**Background**

We make low-priced themed toys for large retail chains, which reopen our prices every year. The next range needs a motorised toy tarantula in hot-rod dress, which children race against others on the floor. It walks on its eight legs, which spread all round the body, and has two feelers and a silver dummy engine on its back. A clap starts it.

**Goals**

- After a clap it walks straight ahead for 3 to 7 seconds, stops and waits for the next clap. Its own noise must not start it again.
- It covers at least 50 mm a second on a smooth floor.
- It stays up on its feet wherever it stops, also when switched off.
- A child may hold a leg while it runs. Afterwards it must walk as before.
- It runs at 3 V, takes about 1 W while walking, and gives 3 hours of walking on one set of household cells.

**Constraints**

- 100,000 a year. This is a cheap product: cost comes before refinement.
- At most 230 mm long, 200 mm wide and 65 mm high, in any position of the legs.
- At most 140 g with cells.
- Dry, smooth floors indoors.
- Nothing may come off or break under these loads:
  - 70 N along a leg or a feeler
  - 70 N upward on the dummy engine
  - 10 N upward at a toe
  - 30 N prising at the battery door
- The cells can be reached only with a tool, and the door's fastener must not get lost.

# The design

## What the race and the child ask of it

The toy is estimated at 108 g, so it weighs 0.108 × 9.81 = 1.06 N. If a turn of the cranks carries it about 25 mm, 50 mm/s needs 2 turns a second, or 120 rpm. Walking loads are small. The child's 70 N pull and 10 N push size the hips.

## Eight legs from one row of cranks

| Choice | Taken | Rejected, and why |
|---|---|---|
| Leg | One rigid arch on a ball hip | A jointed leg adds at least one moving link and pivot to each of eight legs |
| Gait | Left and right step together, neighbours half a turn apart | With the sides half a turn apart, sideways drag no longer cancels and the toy sways |
| Crank row | 14-tooth cranks with 10-tooth idlers between | 24-tooth cranks in direct mesh also give the 12 mm pitch, but neighbours turn opposite ways and every second pair walks backward |
| Reduction | Worm, then one gear pair | Spur gears alone need more stages for 57:1 and let the legs sink when power is off |
| Cells | Two AAA, 23 g | Two AA weigh about twice as much and raise the motor by some 4 mm; the 3 hours reopen this choice |

Pairs 1 and 3 carry in turn with pairs 2 and 4. Their toes span x = 90 to −56 mm and 43 to −96 mm. The centre of mass, near the waist at −27 mm, lies within both.

## Getting every toe off the floor

Each leg sits on a lever. Its inner end rides on a crank pin, 9.6 mm from the ball. Toe 2 lies about 67 mm out along the lever, so a throw of 1.1 mm lifts it 2 × 1.1 × 67 / 9.6 = 15 mm, with a similar stride.

Legs 1 and 4 reach fore and aft. With their 0.8 mm throw, toe 1 would rise only 2 × 0.8 × 18 / 9.6 = 3 mm. Guide pins above and below each ball therefore run in slots, skewed by 42 and 35 degrees on these pairs. The legs roll as they lift, and all toes rise 14 to 15 mm. The price is a short stride on these two pairs, so the middle pairs do most of the driving.

## From motor to cranks

A 130-size motor lies above the cells and points forward. A single-start worm drives a 19-tooth wheel, and a 10-tooth pinion drives a 30-tooth gear on the rear crank: 19 × 30 / 10 = 57. At 9,000 rpm the cranks turn at 158 rpm.

- **Need:** raising the body takes up to 1.06 N × 7.5 mm = 8 mN m. With friction and slipping toes, 11 mN m is estimated.
- **Available:** 0.7 mN m × 57 × 0.38 efficiency = 15 mN m.
- **Holding:** the worm's lead angle is atan(1.57 / (π × 6)) = 4.8 degrees. It locks if friction exceeds 0.083.

A stalled motor gives about 3.5 mN m, which would put 76 mN m on the cranks. A spring clutch between worm wheel and pinion ratchets at an estimated 32. It sits ahead of the crank row, so a held leg cannot upset the gait.

## Hips that must survive a pull

A 7.6 mm ball sits behind a mouth of about 6.4 mm. The ring behind it measures π/4 × (7.6² − 6.4²) = 13 mm². The guide slots take about a third of that, so a 70 N pull bears with some 8 MPa. What matters more is that the gearbox halves stay shut, so a screw stands 6 mm from every hip, measured along the body. A corner socket is estimated to open 0.3 mm, while the ball overlaps its mouth by 0.66 mm. Two pegs carry the pull on into the belly.

10 N at toe 4 mostly twists the lever. Its 5.6 mm neck, with a 2.4 mm core, sees about 25 MPa of shear and 14 MPa of bending, or 46 MPa combined. That is close to the yield of moist nylon. We choose unfilled nylon because it bends before it breaks, and semi-rigid legs that give way under a knock.

## Pieces, materials and processes

At 100,000 a year, moulds and stamping tools pay.

| Pieces | Material | Process and what it asks |
|---|---|---|
| Three shells, door, gearbox halves | ABS | Injection moulded; drafted ribs, walls mostly 1 to 1.5 mm; slide for the belly's windows that take the door's tabs |
| Engine block, scoop, two pipe sets | ABS | Injection moulded, silver paint; glue faces masked; slides for the scoop's mouth and the engine's pulley |
| Eight legs, two feelers | TPU | Injection moulded; cored from below, with a slide for each leg's socket |
| Eight hip levers | PA6 | Injection moulded; slide for cup and core |
| Four cranks, worm | Acetal | Injection moulded; each crank is one piece |
| Idlers, worm wheel, clutch pinion, spring seat | PA6 | Injection moulded; the gears run well on acetal |
| Gear axle | Steel C10C | Cut from wire, knurled, nickel plated |
| Clutch spring | Stainless 304 | Coiled |
| Leaf contacts | Spring steel 301 | Stamped, bent, nickel plated |
| Bridge contact | Steel DC01 | Stamped, nickel plated |
| Circuit board | FR4 | Etched and soldered |

Motor, switch, microphone and its cup, plugs and sockets, cells, screws, nut and screw retainer are bought.

## Hearing a clap, but not itself

A microphone sits in a rubber cup over a hole in the belly. The board is to amplify the clap and run the motor for 5 seconds, with the amplifier muted during the run and for a second after; this circuit isn't in the model yet. Seven thin wires stay in the abdomen, and none enters a moving leg. The three plugs do not fit each other's sockets.

## Assembly and service

1. Fit two levers to each crank and lay the cranks into the gearbox base, each timing notch half a turn from the last.
2. Drop in the idlers, roll in the clutch, lay in the motor and screw on the cover. Sight holes show the notches.
3. Fit contacts, nut, switch and microphone to the belly, then gearbox, board and plugs.
4. Glue the scoop to the engine block and stake its pegs from inside. Glue in the pipes, hooked in from below, and stake the block to the thorax. Lay in the feelers. Screw on the thorax, then the abdomen.
5. Snap on the legs. The levers' barbs latch only one way up.
6. Insert the cells and close the door. It has three tabs and one captive M2 screw.

## Verdict against the brief

| Target | Verdict |
|---|---|
| 230 × 200 × 65 mm | Met with the model's AAA cells: 195 × 166 × 51 as drawn, about 204 × 183 × 60 at the ends of travel. Not shown with AA cells: up to 60 + 4 = 64 high, to be worked out over the whole travel in the new layout |
| 140 g | Estimated at 108 g as drawn, but at 131 g plus a larger abdomen with AA cells; to be weighed |
| 50 mm/s, straight | To be tested; 25 mm × 2.6 turns/s = 65 mm/s estimated |
| 3 to 7 s per clap, no self-start | 5 s intended; timer and muting have to be designed, then tested |
| Stands when stopped or off | To be tested; depends on the worm's friction |
| Held leg | To be tested; the clutch protects the timing |
| 3 V, about 1 W | Two cells in series give 3 V; power to be tested, 0.3 A × 3 V = 0.9 W estimated, or up to 0.9 × 140 / 108 = 1.2 W with AA cells |
| 3 h of walking | Missed by this sum: 1 W / 3 V × 3 h = 1 Ah, about all that an AAA cell holds, and at 0.33 A it gives only some 0.8 Ah. Two AA cells, with about 2 Ah, must replace them before release, in a larger abdomen; that makes 108 + 23 = 131 g plus the added plastic. At the 140 g limit, walking would take 11 × 140 / 108 = 14 of the 15 mN m, which must be tested |
| 70 N on a leg | To be tested; the barb bears on 2.8 × 0.8 mm, or 31 MPa, which is about the yield of semi-rigid TPU, so it must be made wider or deeper first |
| 70 N on a feeler | To be tested; 5 MPa in its 3.6 mm square neck |
| 70 N on the engine | To be tested; 5 MPa in two 3 mm pegs. A child could choke on a scoop or pipe set that comes loose, so neither relies on glue alone. Two 2 mm pegs, staked inside the engine block, hold the scoop at 70 N / 5.8 mm² = 12 MPa. Each pipe set hooks behind the block's wall, at 70 N / 11 mm² = 6 MPa, and the thorax shuts it in from below. A skew pull asks more of both |
| 10 N at a toe | To be tested; little margin in the lever at 46 MPa, so its neck must become thicker, and ball and socket larger with it, before release |
| 30 N at the door | To be tested; the tabs share about 15 N over 8.6 mm², under 2 MPa |
| Tool-only access, captive fastener | Met: the door opens only once its cross-recess screw is undone. That leaves the nut after 2.4 mm, but its gripping washer only after 4.1 mm |
| Dry indoor floors | Suits: there are no seals |
| Cheap | Not costed; pieces, tools and assembly time have to be priced before release |

The model doesn't have the AA cells yet: it still has two AAA cells in the smaller abdomen. AA cells are 4 mm thicker and 6 mm longer. They lift the motor, and with it the worm and the clutch axle, so the cell bay, the gearbox's tail and both shells of the abdomen have to be laid out anew.

Two more weaknesses remain. The belly clears the floor by 8.5 mm as drawn, but by an estimated 6 mm between steps, and the feelers' tips by only 3 mm. The legs' sag takes up to 1.6 mm of that, or 2.1 mm at 140 g, so thick carpet will stop it, and the feelers should be set higher in the new layout. The toes also slip sideways, by up to an estimated 14 mm a turn. That comes with rigid legs that spread all round, and it stays open: if speed or power falls short, legs 1 and 4 must reach less far fore and aft.

design.py (build123d, millimetres) builds the pieces and their assembly, and ends with product, the parts list, where each made piece names the folder of its shop programs. Its other words: bodies: what moves as one, the first standing still; joins: how the copies of a body hold; joints: a tree, each at 0 in the pose drawn; loops: pins that close a linkage; couples: gears, screws, belts and cables; cables: drawn only; order: each copy with the way it comes from, and how far; show: about six seconds of the product at work; along: threaded on before the wire is fixed; yearly: how many are made in a year; spec: the ratings, loads, sizes and flows of such a product; turn: leaves its place by turning; drives: what moves each axis; balances: it walks, flies, swims or balances. Part 1 of 3:

FILE: design.py
"""Clap-started racing tarantula. X points forward, Y to its left, Z up."""
import math
from bisect import bisect
from functools import cache
from itertools import accumulate

from build123d import *


# ---------------------------------------------------------------- body
WALL, BELLY_WALL, DECK_WALL = 1.2, 1.5, 1.8
DRAFT = 0.6  # ribs, bosses and pockets
SKIN_DRAFT = 1.5
HIP_Z = 18.5  # the plane of hips and cranks, and the seam of the thorax
WAIST_X = -27  # where the two upper shells meet
SEAM_GAP = 0.1
LIP_HIGH, LIP_THICK = 1, 0.65
BELLY_Z, BACK_Z = 8.5, 47  # the body's lowest and highest
# x, half width, top, bottom, seam, fullness above and below (2 is an ellipse)
BODY = (
    (-86.5, 0, 24.5, 24.5, 24.5, 2.2, 2.6),
    (-83, 10.3, 30, 16.5, 24.5, 2.2, 2.8),
    (-78, 15.3, 34, 13, 24.5, 2.2, 3),
    (-70, 20, 38.5, 10.8, 24.5, 2.2, 3.3),
    (-60, 23.3, 43.3, 10, 24.5, 2.2, 3.4),
    (-50, 24.3, 46.3, 10, 24, 2.2, 3.4),
    (-40, 22.5, 45.8, 10, 21.8, 2.3, 3.4),
    (-32, 18, 41.8, 9.8, 19.5, 2.4, 3.6),
    (WAIST_X, 14.6, 37.3, 9.3, HIP_Z, 2.5, 4),
    (-23.5, 17.3, 36.9, 8.7, HIP_Z, 2.5, 4.3),
    (-20, 19.5, 36.7, 8.5, HIP_Z, 2.5, 4.5),
    (-14, 20.1, 34, 8.5, HIP_Z, 2.6, 4.5),
    (-6, 20.2, 32, 8.5, HIP_Z, 2.7, 4.5),
    (6, 20.2, 31.2, 8.5, HIP_Z, 2.7, 4.5),
    (20, 20, 30, 8.5, HIP_Z, 2.7, 4.5),
    (24, 19.2, 28.8, 8.8, HIP_Z, 2.7, 4.5),
    (28, 16.5, 27.2, 9.5, HIP_Z, 2.7, 4.3),
    (31.5, 11, 24, 12.3, HIP_Z, 2.5, 3.5),
    (33.5, 0, HIP_Z, HIP_Z, HIP_Z, 2.3, 3),
)
HEAD = (
    (1, 0, 20.5, 20.5, 20.5, 2.3, 2),
    (4, 10, 30.5, 20.5, 20.5, 2.3, 2),
    (9, 14.5, 34.8, 20.5, 20.5, 2.3, 2),
    (15, 15.8, 36, 20.5, 20.5, 2.3, 2),
    (21, 14.6, 34.5, 20.5, 20.5, 2.3, 2),
    (26, 11.3, 30.5, 20.5, 20.5, 2.3, 2),
    (30.5, 0, 20.5, 20.5, 20.5, 2.3, 2),
)
JAWS = (
    (19, 9.5, 30, 17.5, 17.5, 3.2, 2),
    (26, 10.2, 30, 16.5, 16.5, 3.2, 2),
    (30, 9.8, 27.5, 14.5, 14.5, 3.2, 2),
    (34, 8.6, 22.5, 12, 12, 3, 2),
    (37, 6.4, 17, 10.5, 10.5, 2.8, 2),
    (39, 0, 10, 10, 10, 2.6, 2),
)
JAW_CLEFT = (2.2, 0.8)  # depth, half width
BRISTLE_HIGH, BRISTLE_LONG, BRISTLE_RIDGES = 0.4, 6, 16  # short hair on head and jaws
EYES = ((22.6, 2.2, 1.5), (21, 7.2, 1.3), (18.6, 2.3, 0.9), (18.2, 5.6, 1))  # x, y, radius; mirrored
SPINNERET_Y, SPINNERET_D, SPINNERET_X = 7, 4.2, (-90, -83)
FUR_HIGH, FUR_LONG, FUR_RIDGES = 0.6, 14, 22  # tufts on the abdomen
DECK_X, DECK_Z, DECK_LONG = -3.5, 30, 19.6  # the engine's seat

# ---------------------------------------------------------------- legs and feelers
HIP_Y, HIP_PITCH, FRONT_HIP_X = 16, 12, 20
HIPS_X = [FRONT_HIP_X - k * HIP_PITCH for k in range(4)]
LEG_OPENING = 10.4
LEG_ROOT, COXA_END, COXA_R = 3.7, 11, 4.3  # along the hip lever from its ball
# The left limbs as they stand, joint by joint: x, y, z, and the radius of the segment that ends there.
LEGS = (
    ((25.5, 32, 24, 4.5), (39, 40, 39, 4.8), (56, 46, 34.5, 4.7), (69, 44.5, 21.5, 4.2), (82, 42, 11, 3.9), (90.5, 40, 8.7, 4)),
    ((11.5, 32, 22.5, 4.5), (17.5, 42, 39.5, 4.8), (28, 54, 43, 4.4), (35.5, 66.5, 26.5, 4.3), (40.5, 75, 12, 3.8), (43.5, 79.5, 3.7, 3.7)),
    ((-6.5, 32.5, 23, 4.5), (-15, 47, 42.5, 4.7), (-30, 56.5, 35.5, 4.6), (-42, 66.5, 23, 4.2), (-51, 72, 12.5, 3.8), (-56.5, 75, 8.4, 3.6)),
    ((-22, 32, 23, 4.5), (-38, 35.5, 47, 4.9), (-58.5, 40, 40.5, 5), (-74, 43.5, 23.5, 4.5), (-86.5, 47, 8, 4), (-96.5, 50, 3.8, 3.8)),
)
FEELER_AT, FEELER_HEADING, FEELER_R = (29.1, 15.4, HIP_Z), 40, 3.7
FEELER = ((43, 15.8, 22.5, 4.3), (54, 14.3, 14.3, 3.1), (61.5, 13.5, 8.5, 3.1))
FEELER_NECK, FEELER_NECK_LONG, FEELER_FLANGE, FEELER_FLANGE_THICK = 3.6, 2.4, (4.8, 6.6), 1.3
JOINT_WAIST, JOINT_CREASE = (0.15, 3.5), (0.11, 1.3)  # at each joint a limb narrows by this share, over this length
LIMB_SECTIONS = 96
HAIR_HIGH, HAIR_LONG, HAIR_RIDGES = 0.5, 6.5, 7
LIMB_CORE = (0.61, 0.67)  # groove under each limb, as a share of its half width and half height, at the root and at the toe

# ---------------------------------------------------------------- drive
MODULE, PRESSURE_ANGLE, BACKLASH = 0.5, 20, 0.14
CRANK_TEETH, IDLER_TEETH, IDLER_SHIFT = 14, 10, 0.15
PINION_TEETH, OUTPUT_TEETH, WHEEL_TEETH, PINION_SHIFT = 10, 30, 19, 0.3
RATIO = WHEEL_TEETH * OUTPUT_TEETH / PINION_TEETH
PLAY, END_PLAY = 0.15, 0.2  # in every bearing, socket and slot; at each end of a shaft
SHAFT_D, PIN_CHAMFER, PRESS_BORE = 2, 0.2, 1.95
IDLERS_X = [x - HIP_PITCH / 2 for x in HIPS_X[:3]]
ROW_Y, COLLAR_Y, OUTPUT_Y = (0.2, 3), (-0.7, 0.2), (-2.7, -0.7)  # faces on the cranks
HUB_D, COLLAR_D, TIMING_NOTCH, JOURNAL_D, JOURNAL_END = 6.6, 8, 1, 5.5, 4.8
CRANK_PIN_D, CRANK_PIN_Y, CRANK_PIN_END, CRANK_CORE = 3.2, 6.4, 1, 1.4  # the pin ends in a ball, cut off past its middle
IDLER_SHAFT_D, IDLER_END = 2.4, 9.9
PINION_Y, FLANGE_Y, WHEEL_Y = (-3, 0), (0, 0.9), (0.2, 2.6)  # faces on the clutch axle
CLUTCH_D, CLUTCH_RIDGES, CLUTCH_RIDGE_HIGH, SLEEVE_D = 6.3, 6, 0.3, 3.7
SPRING_D, SPRING_WIRE, SPRING_COILS, SPRING_FREE, SPRING_FITTED = 4.9, 0.45, 3, 6.6, 4.4  # 3 N
SEAT_D, SEAT_THICK, SEAT_SPIGOT = 5.6, 1, 2
SEAT_Y = WHEEL_Y[1] + SPRING_FITTED
WORM_PITCH_D, WORM_LONG, WORM_BORE_DEEP, WORM_BACKLASH = 6, 9, 7, BACKLASH / 2
LEAD = math.pi * MODULE
MOTOR_X, MOTOR_Y, MOTOR_Z = -32.2, sum(WHEEL_Y) / 2, 29.5
AXLE_Z = MOTOR_Z - (MODULE * WHEEL_TEETH + WORM_PITCH_D) / 2
AXLE_X = HIPS_X[3] - math.sqrt((MODULE * (PINION_TEETH + OUTPUT_TEETH) / 2) ** 2 - (AXLE_Z - HIP_Z) ** 2)
# Legs 1 and 4 reach fore and aft: they have a short throw, and their guide slots are skewed, so that they roll as they lift.
# Every toe then rises 14 to 15. Mirrored legs step together, neighbours half a turn apart.
THROWS, GUIDE_SKEWS, CRANK_TURN = (0.8, 1.1, 1.1, 0.8), (42, 0, 0, -35), 20
LEVER_ARM = HIP_Y - CRANK_PIN_Y
BALL_D, NECK_D, LEVER_CORE = 7.6, 5.6, 2.4
CUP_MOUTH, CUP_FLOOR = -LEVER_ARM - 0.9, -LEVER_ARM + CRANK_PIN_END + 0.3
GUIDE_D, GUIDE_LONG = 3.2, 5
PEG, PEG_CORNERS, PEG_LONG, PEG_LEAD = (5.4, 4.4), (1.5, 0.8), 6.3, 0.6  # side and corner radius at root and tip
PEG_BARB, PEG_BARB_Y = (2.8, 0.8), (6.4, 8.1)  # width and height; from its catch to the foot of its ramp
SOCKET_GRIP, SOCKET_POCKET = 0.06, 0.25
LEG_GROOVE, FEELER_GROOVE = PEG_LONG + 2.4, 2  # where the grooves begin, along the limbs

# ---------------------------------------------------------------- gearbox
BOX_WALL, BOX_HIGH, BOX_HALF = 1, 6.4, 17.5
BOX_END, BOX_CORNER = 5.3, ((0, 8), (0.9, 15.2), (3.8, BOX_HALF))  # beyond the outer cranks; how far the ends fall back, and at which y
BOX_SHOULDER = (13.5, 4.7)  # where the flat ends, and the side's height
RIB_Y, BEARING_LONG, IDLER_BEARING = ROW_Y[1] + END_PLAY, 1.3, (2.1, 8.6)  # the idlers' outer bearings: half length, and where they begin
TAIL_Y, TAIL_Z = (-RIB_Y - BEARING_LONG, SEAT_Y + SEAT_THICK + END_PLAY + BEARING_LONG), 14.6
SUMP_HALF, SUMP_HIGH = 7, 9.2  # room for the output gear
HOOD_FRONT, HOOD_TOP, HOOD_CHAMFERS = -19, MOTOR_Z + 5, (2.4, 3.8)
HIP_BOSS, HIP_BARREL_D, HIP_BARREL = 5, 9.6, 3  # half length; the barrel round a ball reaches this far in and out
POST_Y, POST_D = 12.5, 4.2
BOX_SCREWS = [(x, s * POST_Y) for x in IDLERS_X[::2] for s in (1, -1)]  # with the two thorax screws, one beside every hip
BOX_DOWELS = [(x, 0.3 - RIB_Y) for x in IDLERS_X[:2]]
WELL_D, WELL_FLOOR, DOWEL_D, DOWEL_LONG, SIGHT_HOLE = 4.6, 2, 1.8, 2, 2
BOX_PEGS, BOX_PEG_D = ((HIPS_X[0], -8), (HIPS_X[3], 8)), 3  # in line with the corner hips, to take a pull on a leg into the belly

# ---------------------------------------------------------------- fastening and electrics
SCREW_D, PILOT_D, CLEAR_D, COUNTERBORE_D, TOWER_D, BOSS_D = 2, 1.6, 2.3, 4.3, 6.5, 4.2
THORAX_SCREWS, THORAX_SEAT = ((IDLERS_X[1], POST_Y), (IDLERS_X[1], -POST_Y)), 10.9
ABDOMEN_SCREWS, ABDOMEN_SEAT = ((-43.5, 15), (-43.5, -15)), 26.3
TOWER_FLOOR = 1.2
CELL_D, CELL_LONG, CELL_Y, CELL_Z = 10.3, 44.3, 5.4, 15  # IEC R03 (AAA)
BAY_X, BAY_HALF, BAY_Z, BAY_WALL = (-80.6, -33.6), 11, (9.7, 20.4), 1.2
ROOF_Z = BAY_Z[1] + BAY_WALL
DOOR_THICK, DOOR_FRONT, DOOR_SCREW = 1.2, -32.7, (-28.3, 0)
DOOR_TAB, DOOR_TAB_PITCH = (1.3, 2.4), 9.5  # reach and width of the three tabs
DOOR_KEEL, DOOR_RIB, DOOR_CROSS_RIB = (2.2, 1, 3), 1.1, 1.5  # the keel between the cells: root, top, height
DOOR_SEAT = 10.2  # the screw's head lies in a well, clear of the floor
EAR_Z = DOOR_SEAT + DOOR_THICK
NUT_Z = EAR_Z + 1.4
NUT_FLATS, NUT_HIGH = 4, 1.6  # ISO 4032 M2
RETAINER_D, RETAINER_THICK = 4, 0.3
LEAF_THICK, LEAF_WIDE, LEAF_TIP, LEAF_BEND_R = 0.2, 5.6, 3, 2
LEAF_FREE = 9.5  # degrees: 1.5 of preload, which leaves 0.7 and 1 N on a cell of 43.5
LEAF_X, LEAF_ROOT_Z, LEAF_SLOT_Z = BAY_X[0] + 0.15, 23.4, (24.6, 26.4)
LEAF_TAG, LEAF_ARM, LEAF_TAIL, LEAF_KNEE = (2.6, 5.8), 8.3, 1.6, 40
BRIDGE_THICK, BRIDGE_SIZE, BRIDGE_TONGUE, PIP_D, PIP_HIGH = 0.3, (20, 7), 8, 2.5, 0.5
BARB, BARB_BITE = 0.25, 0.15
BRIDGE_X = BAY_X[1] - 0.15
CELL_FRONT = BRIDGE_X - BRIDGE_THICK - PIP_HIGH
MOTOR_D, MOTOR_FLATS, MOTOR_LONG, MOTOR_CAP, MOTOR_BOSS, MOTOR_SHAFT = 20.1, 15.1, 25, 5, (6.1, 1.6), 9  # size 130
MOTOR_TAIL_BOSS, MOTOR_TAB_Y, MOTOR_TAB_LONG = (10, 2.3), 6.6, 3
SADDLES_X, SADDLE_THICK = (-36.5, -50), 1.1
BOARD_SIZE, BOARD_AT, BOARD_PEGS, LOCATING_PEG = (16, 28, 1), (-68.5, 0, 23.7), ((-5, 10.2), (-5, -10.2)), 2
# JST top-entry sockets: pitch, body beyond the end pins, body across the row, height, height with the plug, hole
JST = {"PH": (2, 1.95, (-1.7, 2.8), 6, 8, 0.75), "ZH": (1.5, 1.5, (-1.3, 2.2), 4.5, 5.6, 0.7)}
SOCKETS = {"Supply": ("PH", 2, (4, 10.1)), "Motor": ("PH", 3, (4.2, 1.4)), "Microphone": ("ZH", 2, (4.6, -10.8))}  # no plug fits another's socket
SOCKET_WALL, SOCKET_FLOOR, SOCKET_KEY, SOCKET_PIN = 0.5, 1.5, 1, 0.5
POD_Z, POD_FLOOR = 10.7, 1.2
SWITCH_AT, SWITCH_SIZE, SWITCH_LEVER, SWITCH_TRAVEL, SWITCH_PINS = (-64, 14.2), (8.5, 3.7, 3.5), (2, 1.5, 3), 2, 2.5
MIC_AT, SOUND_HOLE = (-60, -15.8), 1.5
ELECTRET_MIC_D = 6  # diameter of the can
ELECTRET_MIC_H = 2.7  # height of the can, without terminals and cloth (0.2)
ELECTRET_MIC_FELT = 4.4  # diameter of the dust cloth
ELECTRET_MIC_PORT = 0.8  # sound hole under the cloth
ELECTRET_MIC_PITCH = 2.2  # between the terminals
ELECTRET_MIC_PAD = 1.3  # solder pad
ELECTRET_MIC_PAD_T = 0.2  # how far the solder stands out behind
ELECTRET_MIC_PIN_D = 0.4  # pin diameter (a capsule without pins: within the solder)
ELECTRET_MIC_PIN_L = 0.2  # how far the pins stand out behind (without pins: the solder's height)
MIC_CUP_D, MIC_CUP_HIGH, MIC_CUP_FLOOR = 7.2, 3.4, 0.7

# ---------------------------------------------------------------- dummy engine
CASE = (9.5, 9.6, 5)  # half length, half width, height
VALVE_COVER, VALVE_COVER_Y = (8.4, 2.1, 7.8), 7.1
BLOWER, THROAT = (7.2, 4.6, 12), (5, 3.6, 14)
BLOWER_RIBS, BELT_COVER = 6, (2.7, 8.6)  # belt cover: radius and height of the upper pulley
PULLEY_D, PULLEY_THICK, PULLEY_EYE = 3.8, 0.7, 1.4
ENGINE_WALL = 1.2
PULLEY_AT = Vector(CASE[0] - 0.3, 0, BELT_COVER[1] - 0.3)
STAKES_X, STAKE_D, STAKE_HEAD = (-3, 3), 3, (4.6, 1)
SCOOP, SCOOP_FRONT, SCOOP_DRAFT, SCOOP_KEY = (18.5, 17.5, 7), 10.5, 1, (3, 0.7)
SCOOP_THROAT_D, SCOOP_THROAT_PITCH = 4.2, 5.2
SCOOP_STAKES_Y, SCOOP_STAKE_D, SCOOP_STAKE_HEAD = (-1.6, 1.6), 2, (3, 1)  # between the engine's own pegs
PIPES, PIPE_D, PIPE_PITCH, PIPE_Z = 4, 4.1, 3.9, 2.6
PIPE_RUN, PIPE_BEND_R, PIPE_RISE, PIPE_END = 3, 7, 50, 4.8
PIPE_FLANGE, PIPE_SILL, PIPE_TONGUE = (8.4, 1.4, 2.3), 4.6, (6, 3.3, 3.6)
PIPE_CATCH = (7.8, 1.3)  # half length; where it begins, behind the engine's wall


# ================================================================ helpers
def tan(degrees):
    return math.tan(math.radians(degrees))


def polar(r, degrees):
    return r * math.cos(math.radians(degrees)), r * math.sin(math.radians(degrees))


def block(xs, ys, zs, radius=0, draft=DRAFT):
    """A drafted block. It has its full size at the first z and narrows toward the second."""
    def outline(z, inset):
        (x0, x1), (y0, y1) = sorted(xs), sorted(ys)
        face = Face(Wire.make_polygon([(x0 + inset, y0 + inset, z), (x1 - inset, y0 + inset, z), (x1 - inset, y1 - inset, z), (x0 + inset, y1 - inset, z)]))
        return (face.fillet_2d(radius - inset, face.vertices()) if radius else face).outer_wire()
    return Solid.make_loft([outline(zs[0], 0), outline(zs[1], abs(zs[1] - zs[0]) * tan(draft))], True)


def about(middle, half):
    return middle - half, middle + half


def post(at, d, zs, draft=DRAFT):
    """A drafted round post or hole, of diameter d at the first z."""
    high = abs(zs[1] - zs[0])
    plane = Plane((*at, zs[0]), x_dir=(1, 0, 0), z_dir=(0, 0, zs[1] - zs[0]))
    return Solid.make_cone(d / 2, d / 2 - high * tan(draft), high, plane) if draft else Solid.make_cylinder(d / 2, high, plane)


def rod(a, b, d):
    """A level cylinder from a to b."""
    return Solid.make_cylinder(d / 2, (Vector(b) - Vector(a)).length, Plane(a, x_dir=(0, 0, 1), z_dir=Vector(b) - Vector(a)))


def prism(points, way):
    return Solid.extrude(Face(Wire.make_polygon(points)), way)


def through(points):
    """A smooth function through (x, value) points that never overshoots them."""
    xs, vs = zip(*points)
    rates = [(vs[k + 1] - vs[k]) / (xs[k + 1] - xs[k]) for k in range(len(xs) - 1)]
    slopes = [rates[0], *(2 * p * q / (p + q) if p * q > 0 else 0 for p, q in zip(rates, rates[1:])), rates[-1]]

    def value(x):
        k = min(max(bisect(xs, x) - 1, 0), len(rates) - 1)
        h = xs[k + 1] - xs[k]
        t = min(max((x - xs[k]) / h, 0), 1)
        return (1 + 2 * t) * (1 - t) ** 2 * vs[k] + t * (1 - t) ** 2 * h * slopes[k] + t * t * (3 - 2 * t) * vs[k + 1] + t * t * (t - 1) * h * slopes[k + 1]
    return value


def evenly(points, count):
    """count + 1 points at even steps along a polyline of tuples."""
    run = [0, *accumulate(math.dist(a, b) for a, b in zip(points, points[1:]))]
    out = []
    for k in range(count + 1):
        s = run[-1] * k / count
        i = min(bisect(run, s) - 1, len(points) - 2)
        t = (s - run[i]) / (run[i + 1] - run[i])
        out.append(tuple(a + (b - a) * t for a, b in zip(points[i], points[i + 1])))
    return out


def tuft(k, along, long):
    """0 to 1: every second point of a section rises and falls along the surface, out of step with its neighbours."""
    return k % 2 * (0.5 + 0.5 * math.sin(2 * math.pi * along / long + 1.2 * k * k))


# ---------------------------------------------------------------- lofted shells
@cache
def curves(rows):
    columns = [(r[0], r[1] ** 2, (r[2] - r[4]) ** 2, (r[4] - r[3]) ** 2, *r[4:]) for r in rows]
    return [through([(c[0], c[k]) for c in columns]) for k in range(1, 7)]


def sizes(rows, x, side=1, wall=0):
    """Half width, height from the seam, seam and fullness of a form at x, or of the room a wall inside it."""
    half, above, below, seam, upper, lower = curves(rows)
    high = above if side > 0 else below
    ball = [polar(wall, a) for a in range(0, 181, 6)] if wall else [(0, 0)]
    return (min(math.sqrt(max(half(x + d), 0)) - r for d, r in ball),
            min(math.sqrt(max(high(x + d), 0)) + side * (seam(x + d) - seam(x)) - r for d, r in ball),
            seam(x), (upper if side > 0 else lower)(x))


def stations(rows, side, wall, xs, step):
    """Places along a form, at even steps of its outline."""
    fine = [(x, *sizes(rows, x, side, wall)[:2]) for x in (xs[0] + (xs[1] - xs[0]) * (1 - math.cos(math.pi * k / 600)) / 2 for k in range(601))]
    fine = [p for p in fine if min(p[1:]) > 0.8]
    return [p[0] for p in evenly(fine, round(sum(map(math.dist, fine, fine[1:])) / step))]


def section(x, half, high, seam, fullness, count, relief):
    """Half a superellipse that leans in from the seam by the draft."""
    lean = tan(SKIN_DRAFT) * abs(high)
    turns = [polar(1, k * 0.9) for k in range(1, 200)]
    arch = [(math.copysign(abs(c) ** (2 / fullness), c) * (half - lean * s ** (2 / fullness)), high * s ** (2 / fullness)) for c, s in turns]
    arch = evenly([(half, 0), *arch, (-half, 0)], count)
    points = [Vector(x, y, seam + z + (relief(k, x, y, z) if relief else 0)) for k, (y, z) in enumerate(arch)]
    ways = [Vector(0, -lean, way * high).normalized() * math.dist(arch[0], arch[1]) for way in (1, -1)]
    return Wire([Edge.make_spline(points, ways, parameters=list(range(count + 1)), scale=False), Edge.make_line(points[-1], points[0])])


@cache
def skin(rows, side, wall=0, reach=0, xs=None, count=16, step=2.5, relief=None):
    """The upper (1) or lower (-1) half of a form, or of the room inside its wall. It may reach past the seam."""
    wires = []
    for x in stations(rows, side, wall, xs or (rows[0][0], rows[-1][0]), step):
        half, high, seam, fullness = sizes(rows, x, side, wall)
        wires.append(section(x, half, side * (high + reach), seam - side * reach, fullness, count, relief))
    return Solid.make_loft(wires)


def seam_plate(inset, zs, xs, draft=SKIN_DRAFT):
    """The body's outline, inset, between two heights that are measured from the seam."""
    wires = []
    for x in stations(BODY, 1, abs(inset) * (inset > 0), xs, 2):
        half, _, seam, _ = sizes(BODY, x, 1, inset)
        narrow = half - abs(zs[1] - zs[0]) * tan(draft)
        wires.append(Wire.make_polygon([(x, half, seam + zs[0]), (x, narrow, seam + zs[1]), (x, -narrow, seam + zs[1]), (x, -half, seam + zs[0])]))
    return Solid.make_loft(wires)


def past_seam(side, offset=0, reach=60):
    """All that lies above (1) or below (-1) the seam, which is level under the thorax and rises along the abdomen."""
    rise = [(x, -reach, sizes(BODY, x)[2] + offset) for x in range(-60, WAIST_X + 1, 3)]
    far = HIP_Z + side * reach
    rest = [rise[-1], (2 * reach, -reach, rise[-1][2]), (2 * reach, -reach, far), (-2 * reach, -reach, far), (-2 * reach, -reach, rise[0][2]), rise[0]]
    return Solid.extrude(Face(Wire([Edge.make_spline(rise, [(1, 0, 0), (1, 0, 0)]), *Wire.make_polygon(rest, False).edges()])), (0, 2 * reach, 0))


def fur(k, x, y, z):
    return FUR_HIGH * tuft(k, x, FUR_LONG) * min(z / 6, 1, (WAIST_X - x) / 5)


def head_hair(k, x, y, z):
    """The brow between the eyes is bare."""
    return BRISTLE_HIGH * tuft(k, x, BRISTLE_LONG) * min(z / 6, 1, max(math.hypot(x - EYES[1][0], y / 2) - 5, 0) / 2)


def cleft(k, x, y, z, wider=WALL):
    return -JAW_CLEFT[0] * math.exp(-(y / (JAW_CLEFT[1] + wider)) ** 2) * min(z / 6, 1)


def jaw_skin(k, x, y, z):
    return cleft(k, x, y, z, 0) + BRISTLE_HIGH * tuft(k, x, BRISTLE_LONG) * min(z / 6, 1, abs(y) / 3)


def spinnerets():
    """Two stubs on the seam at the tail; each shell has its half."""
    (tip, root), r = SPINNERET_X, SPINNERET_D / 2
    turn = [Edge.make_three_point_arc((tip, 0, 0), (tip + 0.35, 0, 0.8), (tip + 1.1, 0, 1.2)), *Wire.make_polygon([(tip + 1.1, 0, 1.2), (root, 0, r), (root, 0, 0), (tip, 0, 0)], False).edges()]
    stub = Solid.revolve(Face(Wire(turn)), 360, Axis.X)
    return [stub.moved(Location((0, y, BODY[0][4] + 0.1))) for y in (SPINNERET_Y, -SPINNERET_Y)]


def feeler_place(side):
    x, y, z = FEELER_AT
    return Location((x, side * y, z), (0, 0, side * FEELER_HEADING - 90))


def seam_openings():
    """Eight leg openings and two feeler notches, half in the belly and half in the thorax shell."""
    legs = [rod((x, s * (HIP_Y - 1), HIP_Z), (x, s * (HIP_Y + 6), HIP_Z), LEG_OPENING) for x in HIPS_X for s in (1, -1)]
    notch = block(about(0, FEELER_NECK / 2 + 0.05), (-FEELER_NECK_LONG - 0.5, 1), about(0, FEELER_NECK / 2), draft=0)
    return legs + [notch.moved(feeler_place(s)) for s in (1, -1)]


def flange_seats(side):
    """Flat pads behind the wall, above (1) or below (-1) the seam, that the feelers' flanges pull against."""
    seat = block(about(0, FEELER_FLANGE[0] - FEELER_NECK / 2 + 0.6), (0.15 - FEELER_NECK_LONG, 1), (0, side * 10), draft=-DRAFT)
    return [seat.moved(feeler_place(s)) for s in (1, -1)]


def motor_room():
    """The can of the motor, with play, along X."""
    can = rod((MOTOR_X, MOTOR_Y, MOTOR_Z), (MOTOR_X - MOTOR_LONG, MOTOR_Y, MOTOR_Z), MOTOR_D + 0.06)
    return can & block((MOTOR_X + 1, MOTOR_X - MOTOR_LONG - 1), about(0, MOTOR_D), about(MOTOR_Z, MOTOR_FLATS / 2), draft=0)


def within(solids, form):
    return [s for solid in solids for s in (solid & form).solids()]


def board_point(x, y):
    return BOARD_AT[0] + x, BOARD_AT[1] + y


# ================================================================ shells
ABDOMEN_XS = (BODY[0][0], WAIST_X - SEAM_GAP / 2)
THORAX_XS = (WAIST_X + SEAM_GAP / 2, BODY[-1][0])
LIP_XS = (BODY[0][0], WAIST_X - 3)
BAY_OUTSIDE = (BAY_X[0] - BAY_WALL, BAY_X[1] + BAY_WALL), about(0, BAY_HALF + BAY_WALL)


def make_abdomen_shell():
    inside = skin(BODY, 1, WALL / 2, 4, (BODY[0][0], WAIST_X + 2))
    with BuildPart() as shell:
        add(skin(BODY, 1, 0, 0.4, ABDOMEN_XS, 2 * FUR_RIDGES, 1.7, fur))
        add(spinnerets())
        add(past_seam(-1), mode=Mode.SUBTRACT)
        add(skin(BODY, 1, WALL, 1, (BODY[0][0], WAIST_X + 1)), mode=Mode.SUBTRACT)
        # rebate for the belly's lip
        add(seam_plate(BELLY_WALL - LIP_THICK - SEAM_GAP, (-0.5, LIP_HIGH + 0.1), (LIP_XS[0], LIP_XS[1] + 0.3)), mode=Mode.SUBTRACT)
        # screw bosses, ribs that clamp the motor, and posts that clamp the board
        boss_z, board_z = ABDOMEN_SEAT + TOWER_FLOOR, BOARD_AT[2] + BOARD_SIZE[2]
        add(within([post(at, BOSS_D, (boss_z, BACK_Z), -DRAFT) for at in ABDOMEN_SCREWS], inside))
        add(within([block(about(x, SADDLE_THICK / 2 - 0.1), about(MOTOR_Y, 9.5), (MOTOR_Z + 5, BACK_Z), draft=-DRAFT).cut(motor_room()) for x in SADDLES_X], inside))
        add(within([post(board_point(*at), BOSS_D - 0.2, (board_z, BACK_Z), -DRAFT) for at in BOARD_PEGS], inside))
        add([post(at, PILOT_D + 0.05, (boss_z, boss_z + 10.5), 0.5) for at in ABDOMEN_SCREWS], mode=Mode.SUBTRACT)
        add([post(board_point(*at), LOCATING_PEG + 0.2, (board_z, board_z + 7)) for at in BOARD_PEGS], mode=Mode.SUBTRACT)
    return shell.part


def eye(x, y, r):
    """A dome on the head, on a drafted stalk that is sunk in the wall."""
    half, high, seam, fullness = sizes(HEAD, x)
    z = seam + high * (1 - (abs(y) / half) ** fullness) ** (1 / fullness) - 0.15 * r
    (c, s), (c2, s2) = polar(r, 5), polar(r, 50)
    turn = [Edge.make_three_point_arc((0, 0, r), (c2, 0, s2), (c, 0, s)), *Wire.make_polygon([(c, 0, s), (c + 2 * tan(5), 0, s - 2), (0, 0, s - 2), (0, 0, r)], False).edges()]
    return Solid.revolve(Face(Wire(turn)), 360, Axis.Z).moved(Location((x, y, z)))


def belly_room():
    """The room under the thorax shell that the belly takes; the jaws hang in front of it."""
    nose = [(x, sizes(BODY, x)[0] + 0.25) for x in (24, 26, 28, 30, 31.5, 32.5, 33.2)]
    nose = [*((x + 0.2, y) for x, y in nose), (BODY[-1][0] + 0.25, 0), *((x + 0.2, -y) for x, y in nose[::-1])]

    def outline(z, grow):
        points = [(x + grow, y, z) for x, y in nose]
        return Wire([Edge.make_spline(points), *Wire.make_polygon([points[-1], (23, -25, z), (-30, -25, z), (-30, 25, z), (23, 25, z), points[0]], False).edges()])
    return Solid.make_loft([outline(HIP_Z, 0), outline(0, HIP_Z * tan(SKIN_DRAFT))], True)


def thorax_room(wall, reach):
    """Carapace, head and jaws, a wall inside their skin and under the engine's seat."""
    room = skin(BODY, 1, wall, reach, (WAIST_X - 1, BODY[-1][0])).fuse(skin(HEAD, 1, wall, 0.5, step=2), skin(JAWS, 1, wall, reach, count=24, step=1.5, relief=cleft))
    return room.cut(block(about(DECK_X, DECK_LONG / 2 + wall), about(0, 30), (DECK_Z - DECK_WALL * wall / WALL, BACK_Z), draft=-1))


def make_thorax_shell():
    with BuildPart() as shell:
        add(skin(BODY, 1, 0, 0.4, THORAX_XS, step=1))
        add(skin(HEAD, 1, count=2 * BRISTLE_RIDGES, step=1.2, relief=head_hair))
        add(skin(JAWS, 1, count=3 * BRISTLE_RIDGES, step=1, relief=jaw_skin))
        add([eye(x, s * y, r) for x, y, r in EYES for s in (1, -1)])
        add(block(about(DECK_X, DECK_LONG / 2), about(0, 30), (DECK_Z, BACK_Z), draft=-1), mode=Mode.SUBTRACT)
        add(belly_room(), mode=Mode.SUBTRACT)
        add(thorax_room(WALL, 1), mode=Mode.SUBTRACT)
        add(within(flange_seats(1), skin(BODY, 1, WALL / 2, 1, (HIPS_X[0], BODY[-1][0]))))
        add(seam_openings(), mode=Mode.SUBTRACT)
        # bosses that clamp the gearbox, and holes for the engine's pegs
        add(within([post(at, BOSS_D, (HIP_Z + WELL_FLOOR, DECK_Z - WALL / 2), -DRAFT) for at in THORAX_SCREWS], skin(BODY, 1, WALL / 2, 1, (-10, 15))))
        add([post(at, PILOT_D + 0.05, (HIP_Z + WELL_FLOOR, HIP_Z + 9.3), 0.5) for at in THORAX_SCREWS], mode=Mode.SUBTRACT)
        add([post((DECK_X + x, 0), STAKE_D + 0.15, (DECK_Z + 1, DECK_Z - DECK_WALL - 1), 0) for x in STAKES_X], mode=Mode.SUBTRACT)
    return shell.part


def hexagon(at, flats, zs):
    return prism([(at[0] + x, at[1] + y, zs[0]) for x, y in (polar(flats / math.sqrt(3), 60 * k) for k in range(6))], (0, 0, zs[1] - zs[0]))


def switch_block(grow, zs, draft=DRAFT):
    return block(about(SWITCH_AT[0], SWITCH_SIZE[0] / 2 + grow), about(SWITCH_AT[1], SWITCH_SIZE[1] / 2 + grow), zs, draft=draft)


def door_tabs(play=0, beyond=0):
    """The door's three tabs, or the windows for them in the bay's rear wall."""
    xs, zs = (BAY_X[0] - DOOR_TAB[0] - beyond, BAY_X[0] + DOOR_TAB[0]), (BAY_Z[0] - play / 3, BAY_Z[0] + DOOR_THICK + 2 * play)
    return [block(xs, about(k * DOOR_TAB_PITCH, DOOR_TAB[1] / 2 + play), zs, draft=0) for k in (-1, 0, 1)]


def door_room(grow, zs):
    """Round the door's front end and its ear."""
    r = TOWER_D / 2 + grow
    return [block((BAY_X[1] - 1, DOOR_FRONT + grow), about(0, BAY_HALF - PLAY + grow), zs, draft=0.5), block((BAY_X[1] - r, DOOR_SCREW[0] + r), about(0, r), zs, r - 0.1)]


def leaf_pockets():
    return [block((LEAF_X, LEAF_X + 1.3), about(s * CELL_Y, LEAF_WIDE / 2 + 0.35), (LEAF_SLOT_Z[0] + 0.3, BAY_Z[1]), draft=-0.5) for s in (1, -1)]


def make_belly_shell():
    floor, box_z = POD_Z + POD_FLOOR, HIP_Z - BOX_HIGH
    # half the wall, and the room over the seam that the bay's roof and the screw towers rise into
    headroom = (((-82.2, -40), 18.4, 4), ((-55, -30), 14, -0.5), ((-47, -40), 18.5, 1))
    inside = skin(BODY, -1, BELLY_WALL / 2, 0.5).fuse(*(block(xs, about(0, half), (HIP_Z + z, BACK_Z), draft=0) for xs, half, z in headroom))
    with BuildPart() as shell:
        add(skin(BODY, -1, 0, 0.4, count=20, step=2))
        add(spinnerets())
        add(past_seam(1), mode=Mode.SUBTRACT)
        add(seam_plate(BELLY_WALL - LIP_THICK, (-0.5, LIP_HIGH), LIP_XS))
        # outside: the cell bay, whose rim stands level with the door all round, and pads for switch and microphone
        add(block(*BAY_OUTSIDE, (BAY_Z[1] + 0.1, BELLY_Z), 1.5))
        add(door_room(PLAY + BAY_WALL, (EAR_Z + BAY_WALL, BELLY_Z)))
        add(switch_block(1.2, (HIP_Z - 1, POD_Z)))
        add(post(MIC_AT, MIC_CUP_D + 2.2, (HIP_Z - 1, POD_Z)))
        add(skin(BODY, -1, BELLY_WALL, LIP_HIGH + 0.5, count=20, step=2), mode=Mode.SUBTRACT)
        # inside: the bay's walls and roof, pockets, screw towers and pads under the gearbox
        add(within([block(*BAY_OUTSIDE, (BAY_Z[0], ROOF_Z), 1.5),
                    *door_room(PLAY + BAY_WALL, (BAY_Z[0], EAR_Z + BAY_WALL)),
                    post(DOOR_SCREW, TOWER_D + 0.3, (EAR_Z, TAIL_Z)),
                    switch_block(1.2, (POD_Z, floor + SWITCH_SIZE[2])),
                    post(MIC_AT, MIC_CUP_D + 2.2, (POD_Z, floor + MIC_CUP_HIGH)),
                    *(post(at, TOWER_D + 0.3, (BELLY_Z + 1, ABDOMEN_SEAT + TOWER_FLOOR)) for at in ABDOMEN_SCREWS),
                    *(post(at, TOWER_D, (BELLY_Z, box_z)) for at in THORAX_SCREWS),
                    *(post(at, BOX_PEG_D + 1, (BELLY_Z, box_z)) for at in BOX_PEGS),
                    *flange_seats(-1)], inside))
        add([post(at, BOX_PEG_D, (box_z, box_z + BOX_WALL + 0.5)) for at in BOX_PEGS])
        # on the roof: motor saddles, a tail stop that clears the end cap's boss, board posts, and the seat of the leaf contacts
        add([block(about(x, SADDLE_THICK / 2), about(MOTOR_Y, BAY_HALF - 0.4), (ROOF_Z, MOTOR_Z - 3)).cut(motor_room()) for x in SADDLES_X])
        tail = MOTOR_X - MOTOR_LONG - END_PLAY
        cradle = rod((tail + 1, MOTOR_Y, MOTOR_Z), (tail - 2, MOTOR_Y, MOTOR_Z), MOTOR_TAIL_BOSS[0] + 2 * END_PLAY)
        add(block((tail - 1.2, tail), about(MOTOR_Y, 6), (ROOF_Z, MOTOR_Z - 3)).cut(cradle))
        add([post(board_point(*at), BOSS_D - 0.2, (ROOF_Z, BOARD_AT[2])) for at in BOARD_PEGS])
        add([post(board_point(*at), LOCATING_PEG, (BOARD_AT[2], BOARD_AT[2] + 2.5)) for at in BOARD_PEGS])
        add([block((BAY_X[0] - 1, BAY_X[0] + 2.5), about(s * CELL_Y, LEAF_WIDE / 2 + 1.2), (ROOF_Z, LEAF_SLOT_Z[1])) for s in (1, -1)])
        # the bay for two IEC R03 cells, with a rib between them
        add(block(BAY_X, about(0, BAY_HALF), (BELLY_Z, BAY_Z[1]), draft=0.5), mode=Mode.SUBTRACT)
        add(prism([(BAY_X[0] + 6, y, z) for y, z in ((-0.9, BAY_Z[1]), (0.9, BAY_Z[1]), (0.5, CELL_Z + 2.6), (-0.5, CELL_Z + 2.6))], (BAY_X[1] - BAY_X[0] - 12, 0, 0)))
        # a leaf's root lies without play between the back of a lower pocket and the front of an upper one
        add(leaf_pockets(), mode=Mode.SUBTRACT)
        add([block((LEAF_X - 1.3, LEAF_X + LEAF_THICK), about(s * CELL_Y, LEAF_WIDE / 2 + BARB - BARB_BITE), LEAF_SLOT_Z, draft=0) for s in (1, -1)], mode=Mode.SUBTRACT)
        add(block((BRIDGE_X - BRIDGE_THICK - 0.1, BRIDGE_X + 0.02), about(0, BRIDGE_TONGUE / 2 + BARB - BARB_BITE), (BAY_Z[1] - 1, ROOF_Z + 1), draft=0), mode=Mode.SUBTRACT)
        add([*door_tabs(PLAY, 1), *door_room(PLAY, (BELLY_Z, EAR_Z))], mode=Mode.SUBTRACT)
        add([hexagon(DOOR_SCREW, NUT_FLATS + 0.1, (NUT_Z, TAIL_Z)), post(DOOR_SCREW, CLEAR_D, (EAR_Z, NUT_Z), 0)], mode=Mode.SUBTRACT)
        add(switch_block(0.08, (floor, HIP_Z), -DRAFT), mode=Mode.SUBTRACT)
        add(block(about(SWITCH_AT[0], (SWITCH_LEVER[0] + SWITCH_TRAVEL + 1) / 2), about(SWITCH_AT[1], (SWITCH_LEVER[1] + 1) / 2), (POD_Z - 1, floor)), mode=Mode.SUBTRACT)
        add([post(MIC_AT, MIC_CUP_D - 0.2, (floor, HIP_Z), -DRAFT), post(MIC_AT, SOUND_HOLE, (POD_Z - 1, floor), 0)], mode=Mode.SUBTRACT)
        for places, seat in ((THORAX_SCREWS, THORAX_SEAT), (ABDOMEN_SCREWS, ABDOMEN_SEAT)):
            add([post(at, COUNTERBORE_D, (seat, BELLY_Z - 1), -DRAFT) for at in places], mode=Mode.SUBTRACT)
            add([post(at, CLEAR_D, (seat, seat + TOWER_FLOOR), 0) for at in places], mode=Mode.SUBTRACT)
        add(seam_openings(), mode=Mode.SUBTRACT)
    return shell.part


def make_battery_door():
    """It lies flush in the bay's rim, with tabs at one end, a screw at the other, and ribs between them."""
    top, rear, half = BAY_Z[0], BAY_X[0] + PLAY, BAY_HALF - PLAY - 0.05
    with BuildPart() as door:
        add(block((rear, DOOR_FRONT), about(0, half), (top, BELLY_Z)))
        for end in (BELLY_Z, EAR_Z):
            add([post(DOOR_SCREW, TOWER_D, (top, end)), block((DOOR_FRONT - 1, DOOR_SCREW[0]), about(0, TOWER_D / 2 - 0.3), (top, end))])
        add(block((DOOR_FRONT - DOOR_CROSS_RIB, DOOR_FRONT), about(0, half), (top, EAR_Z)))
        add([block((rear, DOOR_FRONT - 1), (s * half, s * (half - DOOR_RIB)), (top, EAR_Z)) for s in (1, -1)])
        root, crest, high = DOOR_KEEL
        with BuildSketch(Plane.XZ):
            Polygon((rear, top), (DOOR_FRONT - 1, top), (DOOR_FRONT - 1, EAR_Z), (BAY_X[1] - 2, EAR_Z), (BAY_X[1] - 6, top + high), (rear + 8, top + high), (rear + 2, top + DOOR_THICK), (rear, top + DOOR_THICK), align=None)
        side = extrude(amount=root, both=True, mode=Mode.PRIVATE)
        add(side & prism([(rear, y, z) for y, z in ((-root / 2, top), (root / 2, top), (crest / 2, top + high), (-crest / 2, top + high))], (DOOR_FRONT - rear, 0, 0)))
        add(door_tabs())
        add([post(DOOR_SCREW, COUNTERBORE_D, (DOOR_SEAT, BELLY_Z), -2), post(DOOR_SCREW, CLEAR_D, (DOOR_SEAT, EAR_Z), -2),
             post(DOOR_SCREW, RETAINER_D + 0.3, (EAR_Z - RETAINER_THICK, EAR_Z), -2)], mode=Mode.SUBTRACT)
    return door.part


# ================================================================ limbs
def crank_turn(pair):
    return CRANK_TURN + 180 * (pair % 2)


def swing(pair):
    """How far a hip lever leaves its middle."""
    return math.degrees(math.atan(THROWS[pair] / LEVER_ARM))


def slot_way(pair, side):
    out, ahead = polar(1, GUIDE_SKEWS[pair])
    return Vector(ahead, side * out, 0)


def hip_place(pair, side):
    """A hip lever and its leg: the origin is the ball, +Y runs outward along the lever, and Z along its guide pins."""
    ahead, down = polar(THROWS[pair], crank_turn(pair))
    out = Vector(-ahead, side * LEVER_ARM, down)
    up = slot_way(pair, side).cross(Vector(0, 0, 1)).cross(out)
    return Plane((HIPS_X[pair], side * HIP_Y, HIP_Z), x_dir=out.cross(up), z_dir=up).location


def limb_line(joints):
    """Close points along the middle of a limb, bends rounded: x, y, z, radius, and the distance from the nearest joint."""
    points, corners = [Vector(joints[0][:3])], [Vector(j[:3]) for j in joints]
    for a, b, c in zip(corners, corners[1:], corners[2:]):
        p = b + (a - b).normalized() * min(5, 0.9 * (b - points[-1]).length)
        q = b + (c - b).normalized() * min(6, 0.55 * (c - b).length)
        points += [p * (1 - t) ** 2 + b * 2 * t * (1 - t) + q * t * t for t in (k / 16 for k in range(17))]
    line = evenly([tuple(p) for p in (*points, corners[-1])], 500)
    step = math.dist(line[0], line[1])
    at = [min(range(len(line)), key=lambda k: math.dist(line[k], j[:3])) for j in joints]
    radius = through([(at[0], joints[0][3]), (at[1], joints[1][3]), *(((a + b) / 2, j[3]) for a, b, j in zip(at[1:], at[2:], joints[2:]))])
    aways = [min(abs(k - j) for j in at[2:-1]) * step for k in range(len(line))]
    return [(*p, radius(k) * narrowed(away, JOINT_WAIST), away) for k, (p, away) in enumerate(zip(line, aways))]


def narrowed(away, how):
    return 1 - how[0] * math.exp(-(away / how[1]) ** 2)


@cache
def limb_sections(joints):
    """Upright sections across a limb's plan, so that nothing overhangs: middle, direction across, half width, half height, length so far."""
    line = limb_line(joints)
    run = [0, *accumulate(math.dist(a[:2], b[:2]) for a, b in zip(line, line[1:]))]

    def outline(s):
        balls = [(p[2], math.sqrt(p[3] ** 2 - (s - u) ** 2)) for p, u in zip(line, run) if abs(s - u) < p[3]]
        return s, min(z - r for z, r in balls), max(z + r for z, r in balls), max(r for _, r in balls)
    fine = [outline(s)[:2] for s in ((run[-1] + 0.985 * line[-1][3]) * k / 400 for k in range(401))]
    out = []
    for s, _ in evenly(fine, LIMB_SECTIONS):
        _, bottom, top, half = outline(s)
        k = min(bisect(run, s) - 1, len(line) - 2)
        way = Vector(line[k + 1][0] - line[k][0], line[k + 1][1] - line[k][1]).normalized()
        middle, crease = Vector(line[k][0], line[k][1], (top + bottom) / 2) + way * (s - run[k]), narrowed(line[k][4], JOINT_CREASE)
        out.append((middle, Vector(way.Y, -way.X), half * crease, (top - bottom) / 2 * crease, out[-1][4] + (middle - out[-1][0]).length if out else 0))
    return out


def limb(joints):
    """The outside of a limb: a hairy back and a smooth underside."""
    wires, steps, sections = [], 2 * HAIR_RIDGES, limb_sections(joints)
    back, underside = [-22.5, *(180 * k / steps for k in range(steps + 1)), 202.5], [202.5 + 22.5 * k for k in range(7)]
    for middle, across, half, high, along in sections:
        hairy = min(max((along - 3) / 4, 0), 1, max((sections[-1][4] - along - 10) / 3, 0))  # root and toe are smooth
        edges = []
        for turns in (back, underside):
            points, ways = [], []
            for k, (c, s) in enumerate((polar(1, turn) for turn in turns), 3):
                hair = HAIR_HIGH * hairy * high / half * (tuft(k, along, HAIR_LONG) - 0.3) * min(2 * s, 1) if s > 0 else 0
                points.append(middle + across * (half * c) + Vector(0, 0, high * s + hair))
                ways.append(across * (-half * s) + Vector(0, 0, high * c))
            edges.append(Edge.make_spline(points, [ways[0], ways[-1]], parameters=[math.radians(t) for t in turns], scale=False))
        wires.append(Wire(edges))
    return Solid.make_loft(wires)


def groove_sections(joints, start):
    """The numbers of the sections that a limb's groove runs through, from a length start to the middle of the toe."""
    sections = limb_sections(joints)
    first, *between, last = (k for k, section in enumerate(sections) if start < section[4] < sections[-1][4] - 0.8 * joints[-1][3])
    return [first, *between[2:-1:3], last]


def core_share(joints, along):
    return LIMB_CORE[0] + (LIMB_CORE[1] - LIMB_CORE[0]) * along / limb_sections(joints)[-1][4]


def limb_groove(joints, start):
    """The groove that cores a limb out from below."""
    wires, ks = [], groove_sections(joints, start)
    for k in ks:
        middle, across, half, high, along = limb_sections(joints)[k]
        share = core_share(joints, along)
        up = Vector(0, 0, 1) + Vector(-across.Y, across.X) * tan(DRAFT) * ((k == ks[0]) - (k == ks[-1]))  # the ends lean in
        arch = [(u * share * half, v * high) for u, v in ((1.1, -1.3), (1.03, -0.6), (0.92, 0.05), (0.6, 0.8 * share))]
        points = [middle + across * u + up * v for u, v in (*arch, (0, share * high), *((-u, v) for u, v in arch[::-1]))]
        wires.append(Wire([Edge.make_spline(points, parameters=[0, 1.4, 2.8, 3.8, 4.5, 5.2, 6.2, 7.6, 9]), Edge.make_line(points[-1], points[0])]))
    return Solid.make_loft(wires, True)


def limb_joints(place, start, rows, side):
    """A left limb's rows, seen from its root; for the right side, mirrored."""
    local = [(*(place.inverse() * Location(r[:3])).position, r[3]) for r in rows]
    return tuple((side * x, y, z, r) for x, y, z, r in (*start, *local))


def leg_joints(pair, side=1):
    return limb_joints(hip_place(pair, 1), ((0, LEG_ROOT, 0, COXA_R), (0, COXA_END, 0, COXA_R + 0.1)), LEGS[pair], side)


def feeler_joints(side=1):
    return limb_joints(feeler_place(1), ((0, 0, 0, FEELER_R), (0, 3.6, 0, FEELER_R + 0.2)), FEELER, side)


def peg_half(y):
    return (PEG[0] + (PEG[1] - PEG[0]) * (y - LEG_ROOT) / PEG_LONG) / 2


def rounded_square(y, h, r):
    face = Face(Wire.make_polygon([(-h, y, -h), (h, y, -h), (h, y, h), (-h, y, h)]))
    return face.fillet_2d(r, face.vertices()).outer_wire()


def peg(play=0, back=0, beyond=0):
    """The square, tapered peg of a hip lever, along +Y, with a lead-in at its tip."""
    def square(y, less=0):
        return rounded_square(y, peg_half(y) + play / 2 - less, PEG_CORNERS[0] + (PEG_CORNERS[1] - PEG_CORNERS[0]) * min((y - LEG_ROOT) / PEG_LONG, 1))
    end = LEG_ROOT + PEG_LONG + beyond
    return Solid.make_loft([square(LEG_ROOT - back), square(end - PEG_LEAD), square(end, PEG_LEAD * 0.7)], True)


def barb_window():
    """Under a leg's root, for the barb of its peg."""
    return block(about(0, PEG_BARB[0] / 2 + PLAY), (PEG_BARB_Y[0] - 0.02, PEG_BARB_Y[1] + PLAY), (-1, -2 * COXA_R), draft=-DRAFT)


@cache
def left_leg(pair):
    with BuildPart() as leg:
        add(limb(leg_joints(pair)))
        add(limb_groove(leg_joints(pair), LEG_GROOVE), mode=Mode.SUBTRACT)
        add([peg(-SOCKET_GRIP, 1, SOCKET_POCKET), barb_window()], mode=Mode.SUBTRACT)  # socket
    return leg.part


def mirrored(left):
    with BuildPart() as right:
        add(left)
        mirror(about=Plane.YZ, mode=Mode.REPLACE)
    return right.part


def make_left_leg_1():
    return left_leg(0)


def make_left_leg_2():
    return left_leg(1)


def make_left_leg_3():
    return left_leg(2)


def make_left_leg_4():
    return left_leg(3)


def make_right_leg_1():
    return mirrored(left_leg(0))


def make_right_leg_2():
    return mirrored(left_leg(1))


def make_right_leg_3():
    return mirrored(left_leg(2))


def make_right_leg_4():
    return mirrored(left_leg(3))


@cache
def make_left_feeler():
    with BuildPart() as feeler:
        add(limb(feeler_joints()))
        add(limb_groove(feeler_joints(), FEELER_GROOVE), mode=Mode.SUBTRACT)
        # square neck and flange, trapped between the shells
        with BuildSketch(Plane.XZ):
            Rectangle(FEELER_NECK, FEELER_NECK)
        extrude(amount=FEELER_NECK_LONG)
        with BuildSketch(Plane.XZ.offset(FEELER_NECK_LONG)):
            with Locations(((FEELER_FLANGE[0] - FEELER_NECK) / 2, 0)):
                RectangleRounded(*FEELER_FLANGE, 1)
        extrude(amount=FEELER_FLANGE_THICK)
    return feeler.part


def make_right_feeler():
    return mirrored(make_left_feeler())

# ================================================================ dummy engine
def pipe_notches():
    return block(about(0, PIPE_TONGUE[0] + 0.1), about(0, CASE[1] + 1), (0, PIPE_TONGUE[2] + 0.05))


def valve_cover_rooms(wall):
    return [block(about(0, VALVE_COVER[0] - wall), about(s * VALVE_COVER_Y, VALVE_COVER[1] - wall), (CASE[2] - ENGINE_WALL - 0.5, VALVE_COVER[2] - wall), draft=1) for s in (1, -1)]


def engine_block(peg_end):
    """Crankcase, valve covers, ribbed blower, belt cover and pulley, hollow from below, with two pegs that end at peg_end."""
    with BuildPart() as engine:
        add(block(about(0, CASE[0]), about(0, CASE[1]), (0, CASE[2]), 1, 1))
        for s in (1, -1):
            cover = block(about(0, VALVE_COVER[0]), about(s * VALVE_COVER_Y, VALVE_COVER[1]), (CASE[2], VALVE_COVER[2]), 1.5, 3)
            add(cover.fillet(1, cover.edges().group_by(Axis.Z)[-1]))
            add([post(((k - (PIPES - 1) / 2) * PIPE_PITCH, s * VALVE_COVER_Y), 1.4, (VALVE_COVER[2], VALVE_COVER[2] + 0.6), 10) for k in range(PIPES)])
        add(block(about(0, BLOWER[0] + 0.6), about(0, VALVE_COVER_Y - 1), (CASE[2], CASE[2] + 1.4), draft=3))  # manifold
        blower = block(about(0, BLOWER[0]), about(0, BLOWER[1]), (CASE[2], BLOWER[2]), 1.2, 1)
        add(blower.fillet(0.8, blower.edges().group_by(Axis.Z)[-1]))
        add([block(about((k - (BLOWER_RIBS - 1) / 2) * 2.1, 0.5), about(0, BLOWER[1] + 0.6), (CASE[2], BLOWER[2] - 1.2), draft=1) for k in range(BLOWER_RIBS)])
        add(block(about(0, THROAT[0]), about(0, THROAT[1]), (BLOWER[2], THROAT[2]), 1.5, 2))
        r, z = BELT_COVER
        with BuildSketch(Plane.YZ.offset(BLOWER[0] - 1)):
            with BuildLine():
                Polyline((-r, z), (-r - 0.8, CASE[2]), (r + 0.8, CASE[2]), (r, z))
                ThreePointArc((r, z), (0, z + r - 0.4), (-r, z))
            make_face()
        extrude(amount=PULLEY_AT.X - BLOWER[0] + 1)
        add(rod(PULLEY_AT, PULLEY_AT + (PULLEY_THICK, 0, 0), PULLEY_D))
        add(rod(PULLEY_AT - (PULLEY_THICK / 2, 0, 0), PULLEY_AT + (PULLEY_THICK, 0, 0), PULLEY_EYE), mode=Mode.SUBTRACT)
        # hollow, key slot for the scoop, notches for the pipes, and pegs
        add(block(about(0, CASE[0] - ENGINE_WALL), about(0, CASE[1] - ENGINE_WALL), (0, CASE[2] - ENGINE_WALL), draft=1), mode=Mode.SUBTRACT)
        add(block(about(0, BLOWER[0] - ENGINE_WALL), about(0, BLOWER[1] - ENGINE_WALL), (0, BLOWER[2] - ENGINE_WALL), draft=1), mode=Mode.SUBTRACT)
        add(block(about(0, THROAT[0] + 1), about(0, SCOOP_KEY[0] / 2 + 0.05), (THROAT[2] - SCOOP_KEY[1] - 0.1, THROAT[2] + 1), draft=-1), mode=Mode.SUBTRACT)
        add([pipe_notches(), *valve_cover_rooms(ENGINE_WALL)], mode=Mode.SUBTRACT)
        add([post((0, y), SCOOP_STAKE_D + 0.15, (THROAT[2] + 1, BLOWER[2] - ENGINE_WALL - 0.5), 0) for y in SCOOP_STAKES_Y], mode=Mode.SUBTRACT)  # for the scoop's pegs
        add([post((x, 0), STAKE_D, (0, BLOWER[2] - ENGINE_WALL), -DRAFT) for x in STAKES_X])
        add([post((x, 0), STAKE_D, (0, peg_end), 0.5) for x in STAKES_X])
    return engine.part


def make_engine_block():
    with BuildPart() as engine:
        add(engine_block(-DECK_WALL))
        add([post((x, 0), STAKE_HEAD[0], (-DECK_WALL, -DECK_WALL - STAKE_HEAD[1]), 20) for x in STAKES_X])  # staked heads
    return engine.part


def make_air_scoop():
    """The mouth lies at x = 0."""
    long, wide, high = SCOOP
    with BuildPart() as scoop:
        with BuildSketch(Plane.YZ):
            SlotOverall(wide, high)
        extrude(amount=-long, taper=SCOOP_DRAFT)
        fillet(scoop.faces().sort_by(Axis.X)[0].edges(), 2)
        with BuildSketch(Plane.YZ):  # key into the engine block
            with Locations((0, -high / 2)):
                Rectangle(SCOOP_KEY[0] + 0.2, 2 * SCOOP_KEY[1])
        extrude(amount=-long + 2.5, taper=SCOOP_DRAFT)
        with BuildSketch(Plane.YZ):
            SlotOverall(wide - 2, high - 2)
        extrude(amount=-1.2, taper=SCOOP_DRAFT, mode=Mode.SUBTRACT)
        with BuildSketch(Plane.YZ):
            with GridLocations(SCOOP_THROAT_PITCH, 0, 3, 1):
                Circle(SCOOP_THROAT_D / 2)
        extrude(amount=-long + 2, taper=SCOOP_DRAFT, mode=Mode.SUBTRACT)
        # pegs through the engine's throat, staked under the blower's roof
        roof, to_scoop = BLOWER[2] - ENGINE_WALL, SCOOP_PLACE.inverse() * ENGINE_PLACE
        add([post((0, y), SCOOP_STAKE_D, (THROAT[2] + 1, roof - 0.5), 0.5).moved(to_scoop) for y in SCOOP_STAKES_Y])
        add([post((0, y), SCOOP_STAKE_HEAD[0], (roof, roof - SCOOP_STAKE_HEAD[1]), 20).moved(to_scoop) for y in SCOOP_STAKES_Y])
    return scoop.part


def pipe_path():
    """The middle of a pipe as (y, z): root, start and end of the bend, mouth."""
    (c, s), bend = polar(1, PIPE_RISE), (PIPE_RUN, PIPE_Z)
    rise = (PIPE_RUN + PIPE_BEND_R * s, PIPE_Z + PIPE_BEND_R * (1 - c))
    return (PIPE_FLANGE[1] / 2, PIPE_Z), bend, rise, (rise[0] + PIPE_END * c, rise[1] + PIPE_END * s)


def make_pipe_set():
    """Four upswept pipes on a flange and a sill; the flange's back lies at y = 0. The tongue's catch hooks behind the engine's wall."""
    root, bend, rise, mouth = pipe_path()
    with BuildPart() as pipe:
        with BuildLine(Plane.YZ):
            Line(root, bend)
            TangentArc(bend, rise, tangent=(1, 0))
            Line(rise, mouth)
        with BuildSketch(Plane((0, *root), x_dir=(0, 0, 1), z_dir=(0, 1, 0))):
            Circle(PIPE_D / 2)
        sweep()
        add(Solid.make_cone(PIPE_D / 2 - 0.6, 0.3, 1.2, Plane((0, *mouth), z_dir=-Vector(0, *polar(1, PIPE_RISE)))), mode=Mode.SUBTRACT)
    with BuildPart() as pipes:
        add(block(about(0, PIPE_FLANGE[0]), (0, PIPE_FLANGE[1]), about(PIPE_Z, PIPE_FLANGE[2]), draft=0))
        add(block(about(0, PIPE_FLANGE[0]), (0, PIPE_SILL), (PIPE_Z - PIPE_FLANGE[2], PIPE_Z + 0.3), draft=0))
        add(block(about(0, PIPE_TONGUE[0]), (-PIPE_TONGUE[1], 0), (PIPE_Z - PIPE_FLANGE[2], PIPE_TONGUE[2]), draft=0))
        add(block(about(0, PIPE_CATCH[0]), (-PIPE_TONGUE[1], -PIPE_CATCH[1]), (PIPE_Z - PIPE_FLANGE[2], PIPE_TONGUE[2]), draft=0))
        with GridLocations(PIPE_PITCH, 0, PIPES, 1):
            add(pipe.part)
    return pipes.part
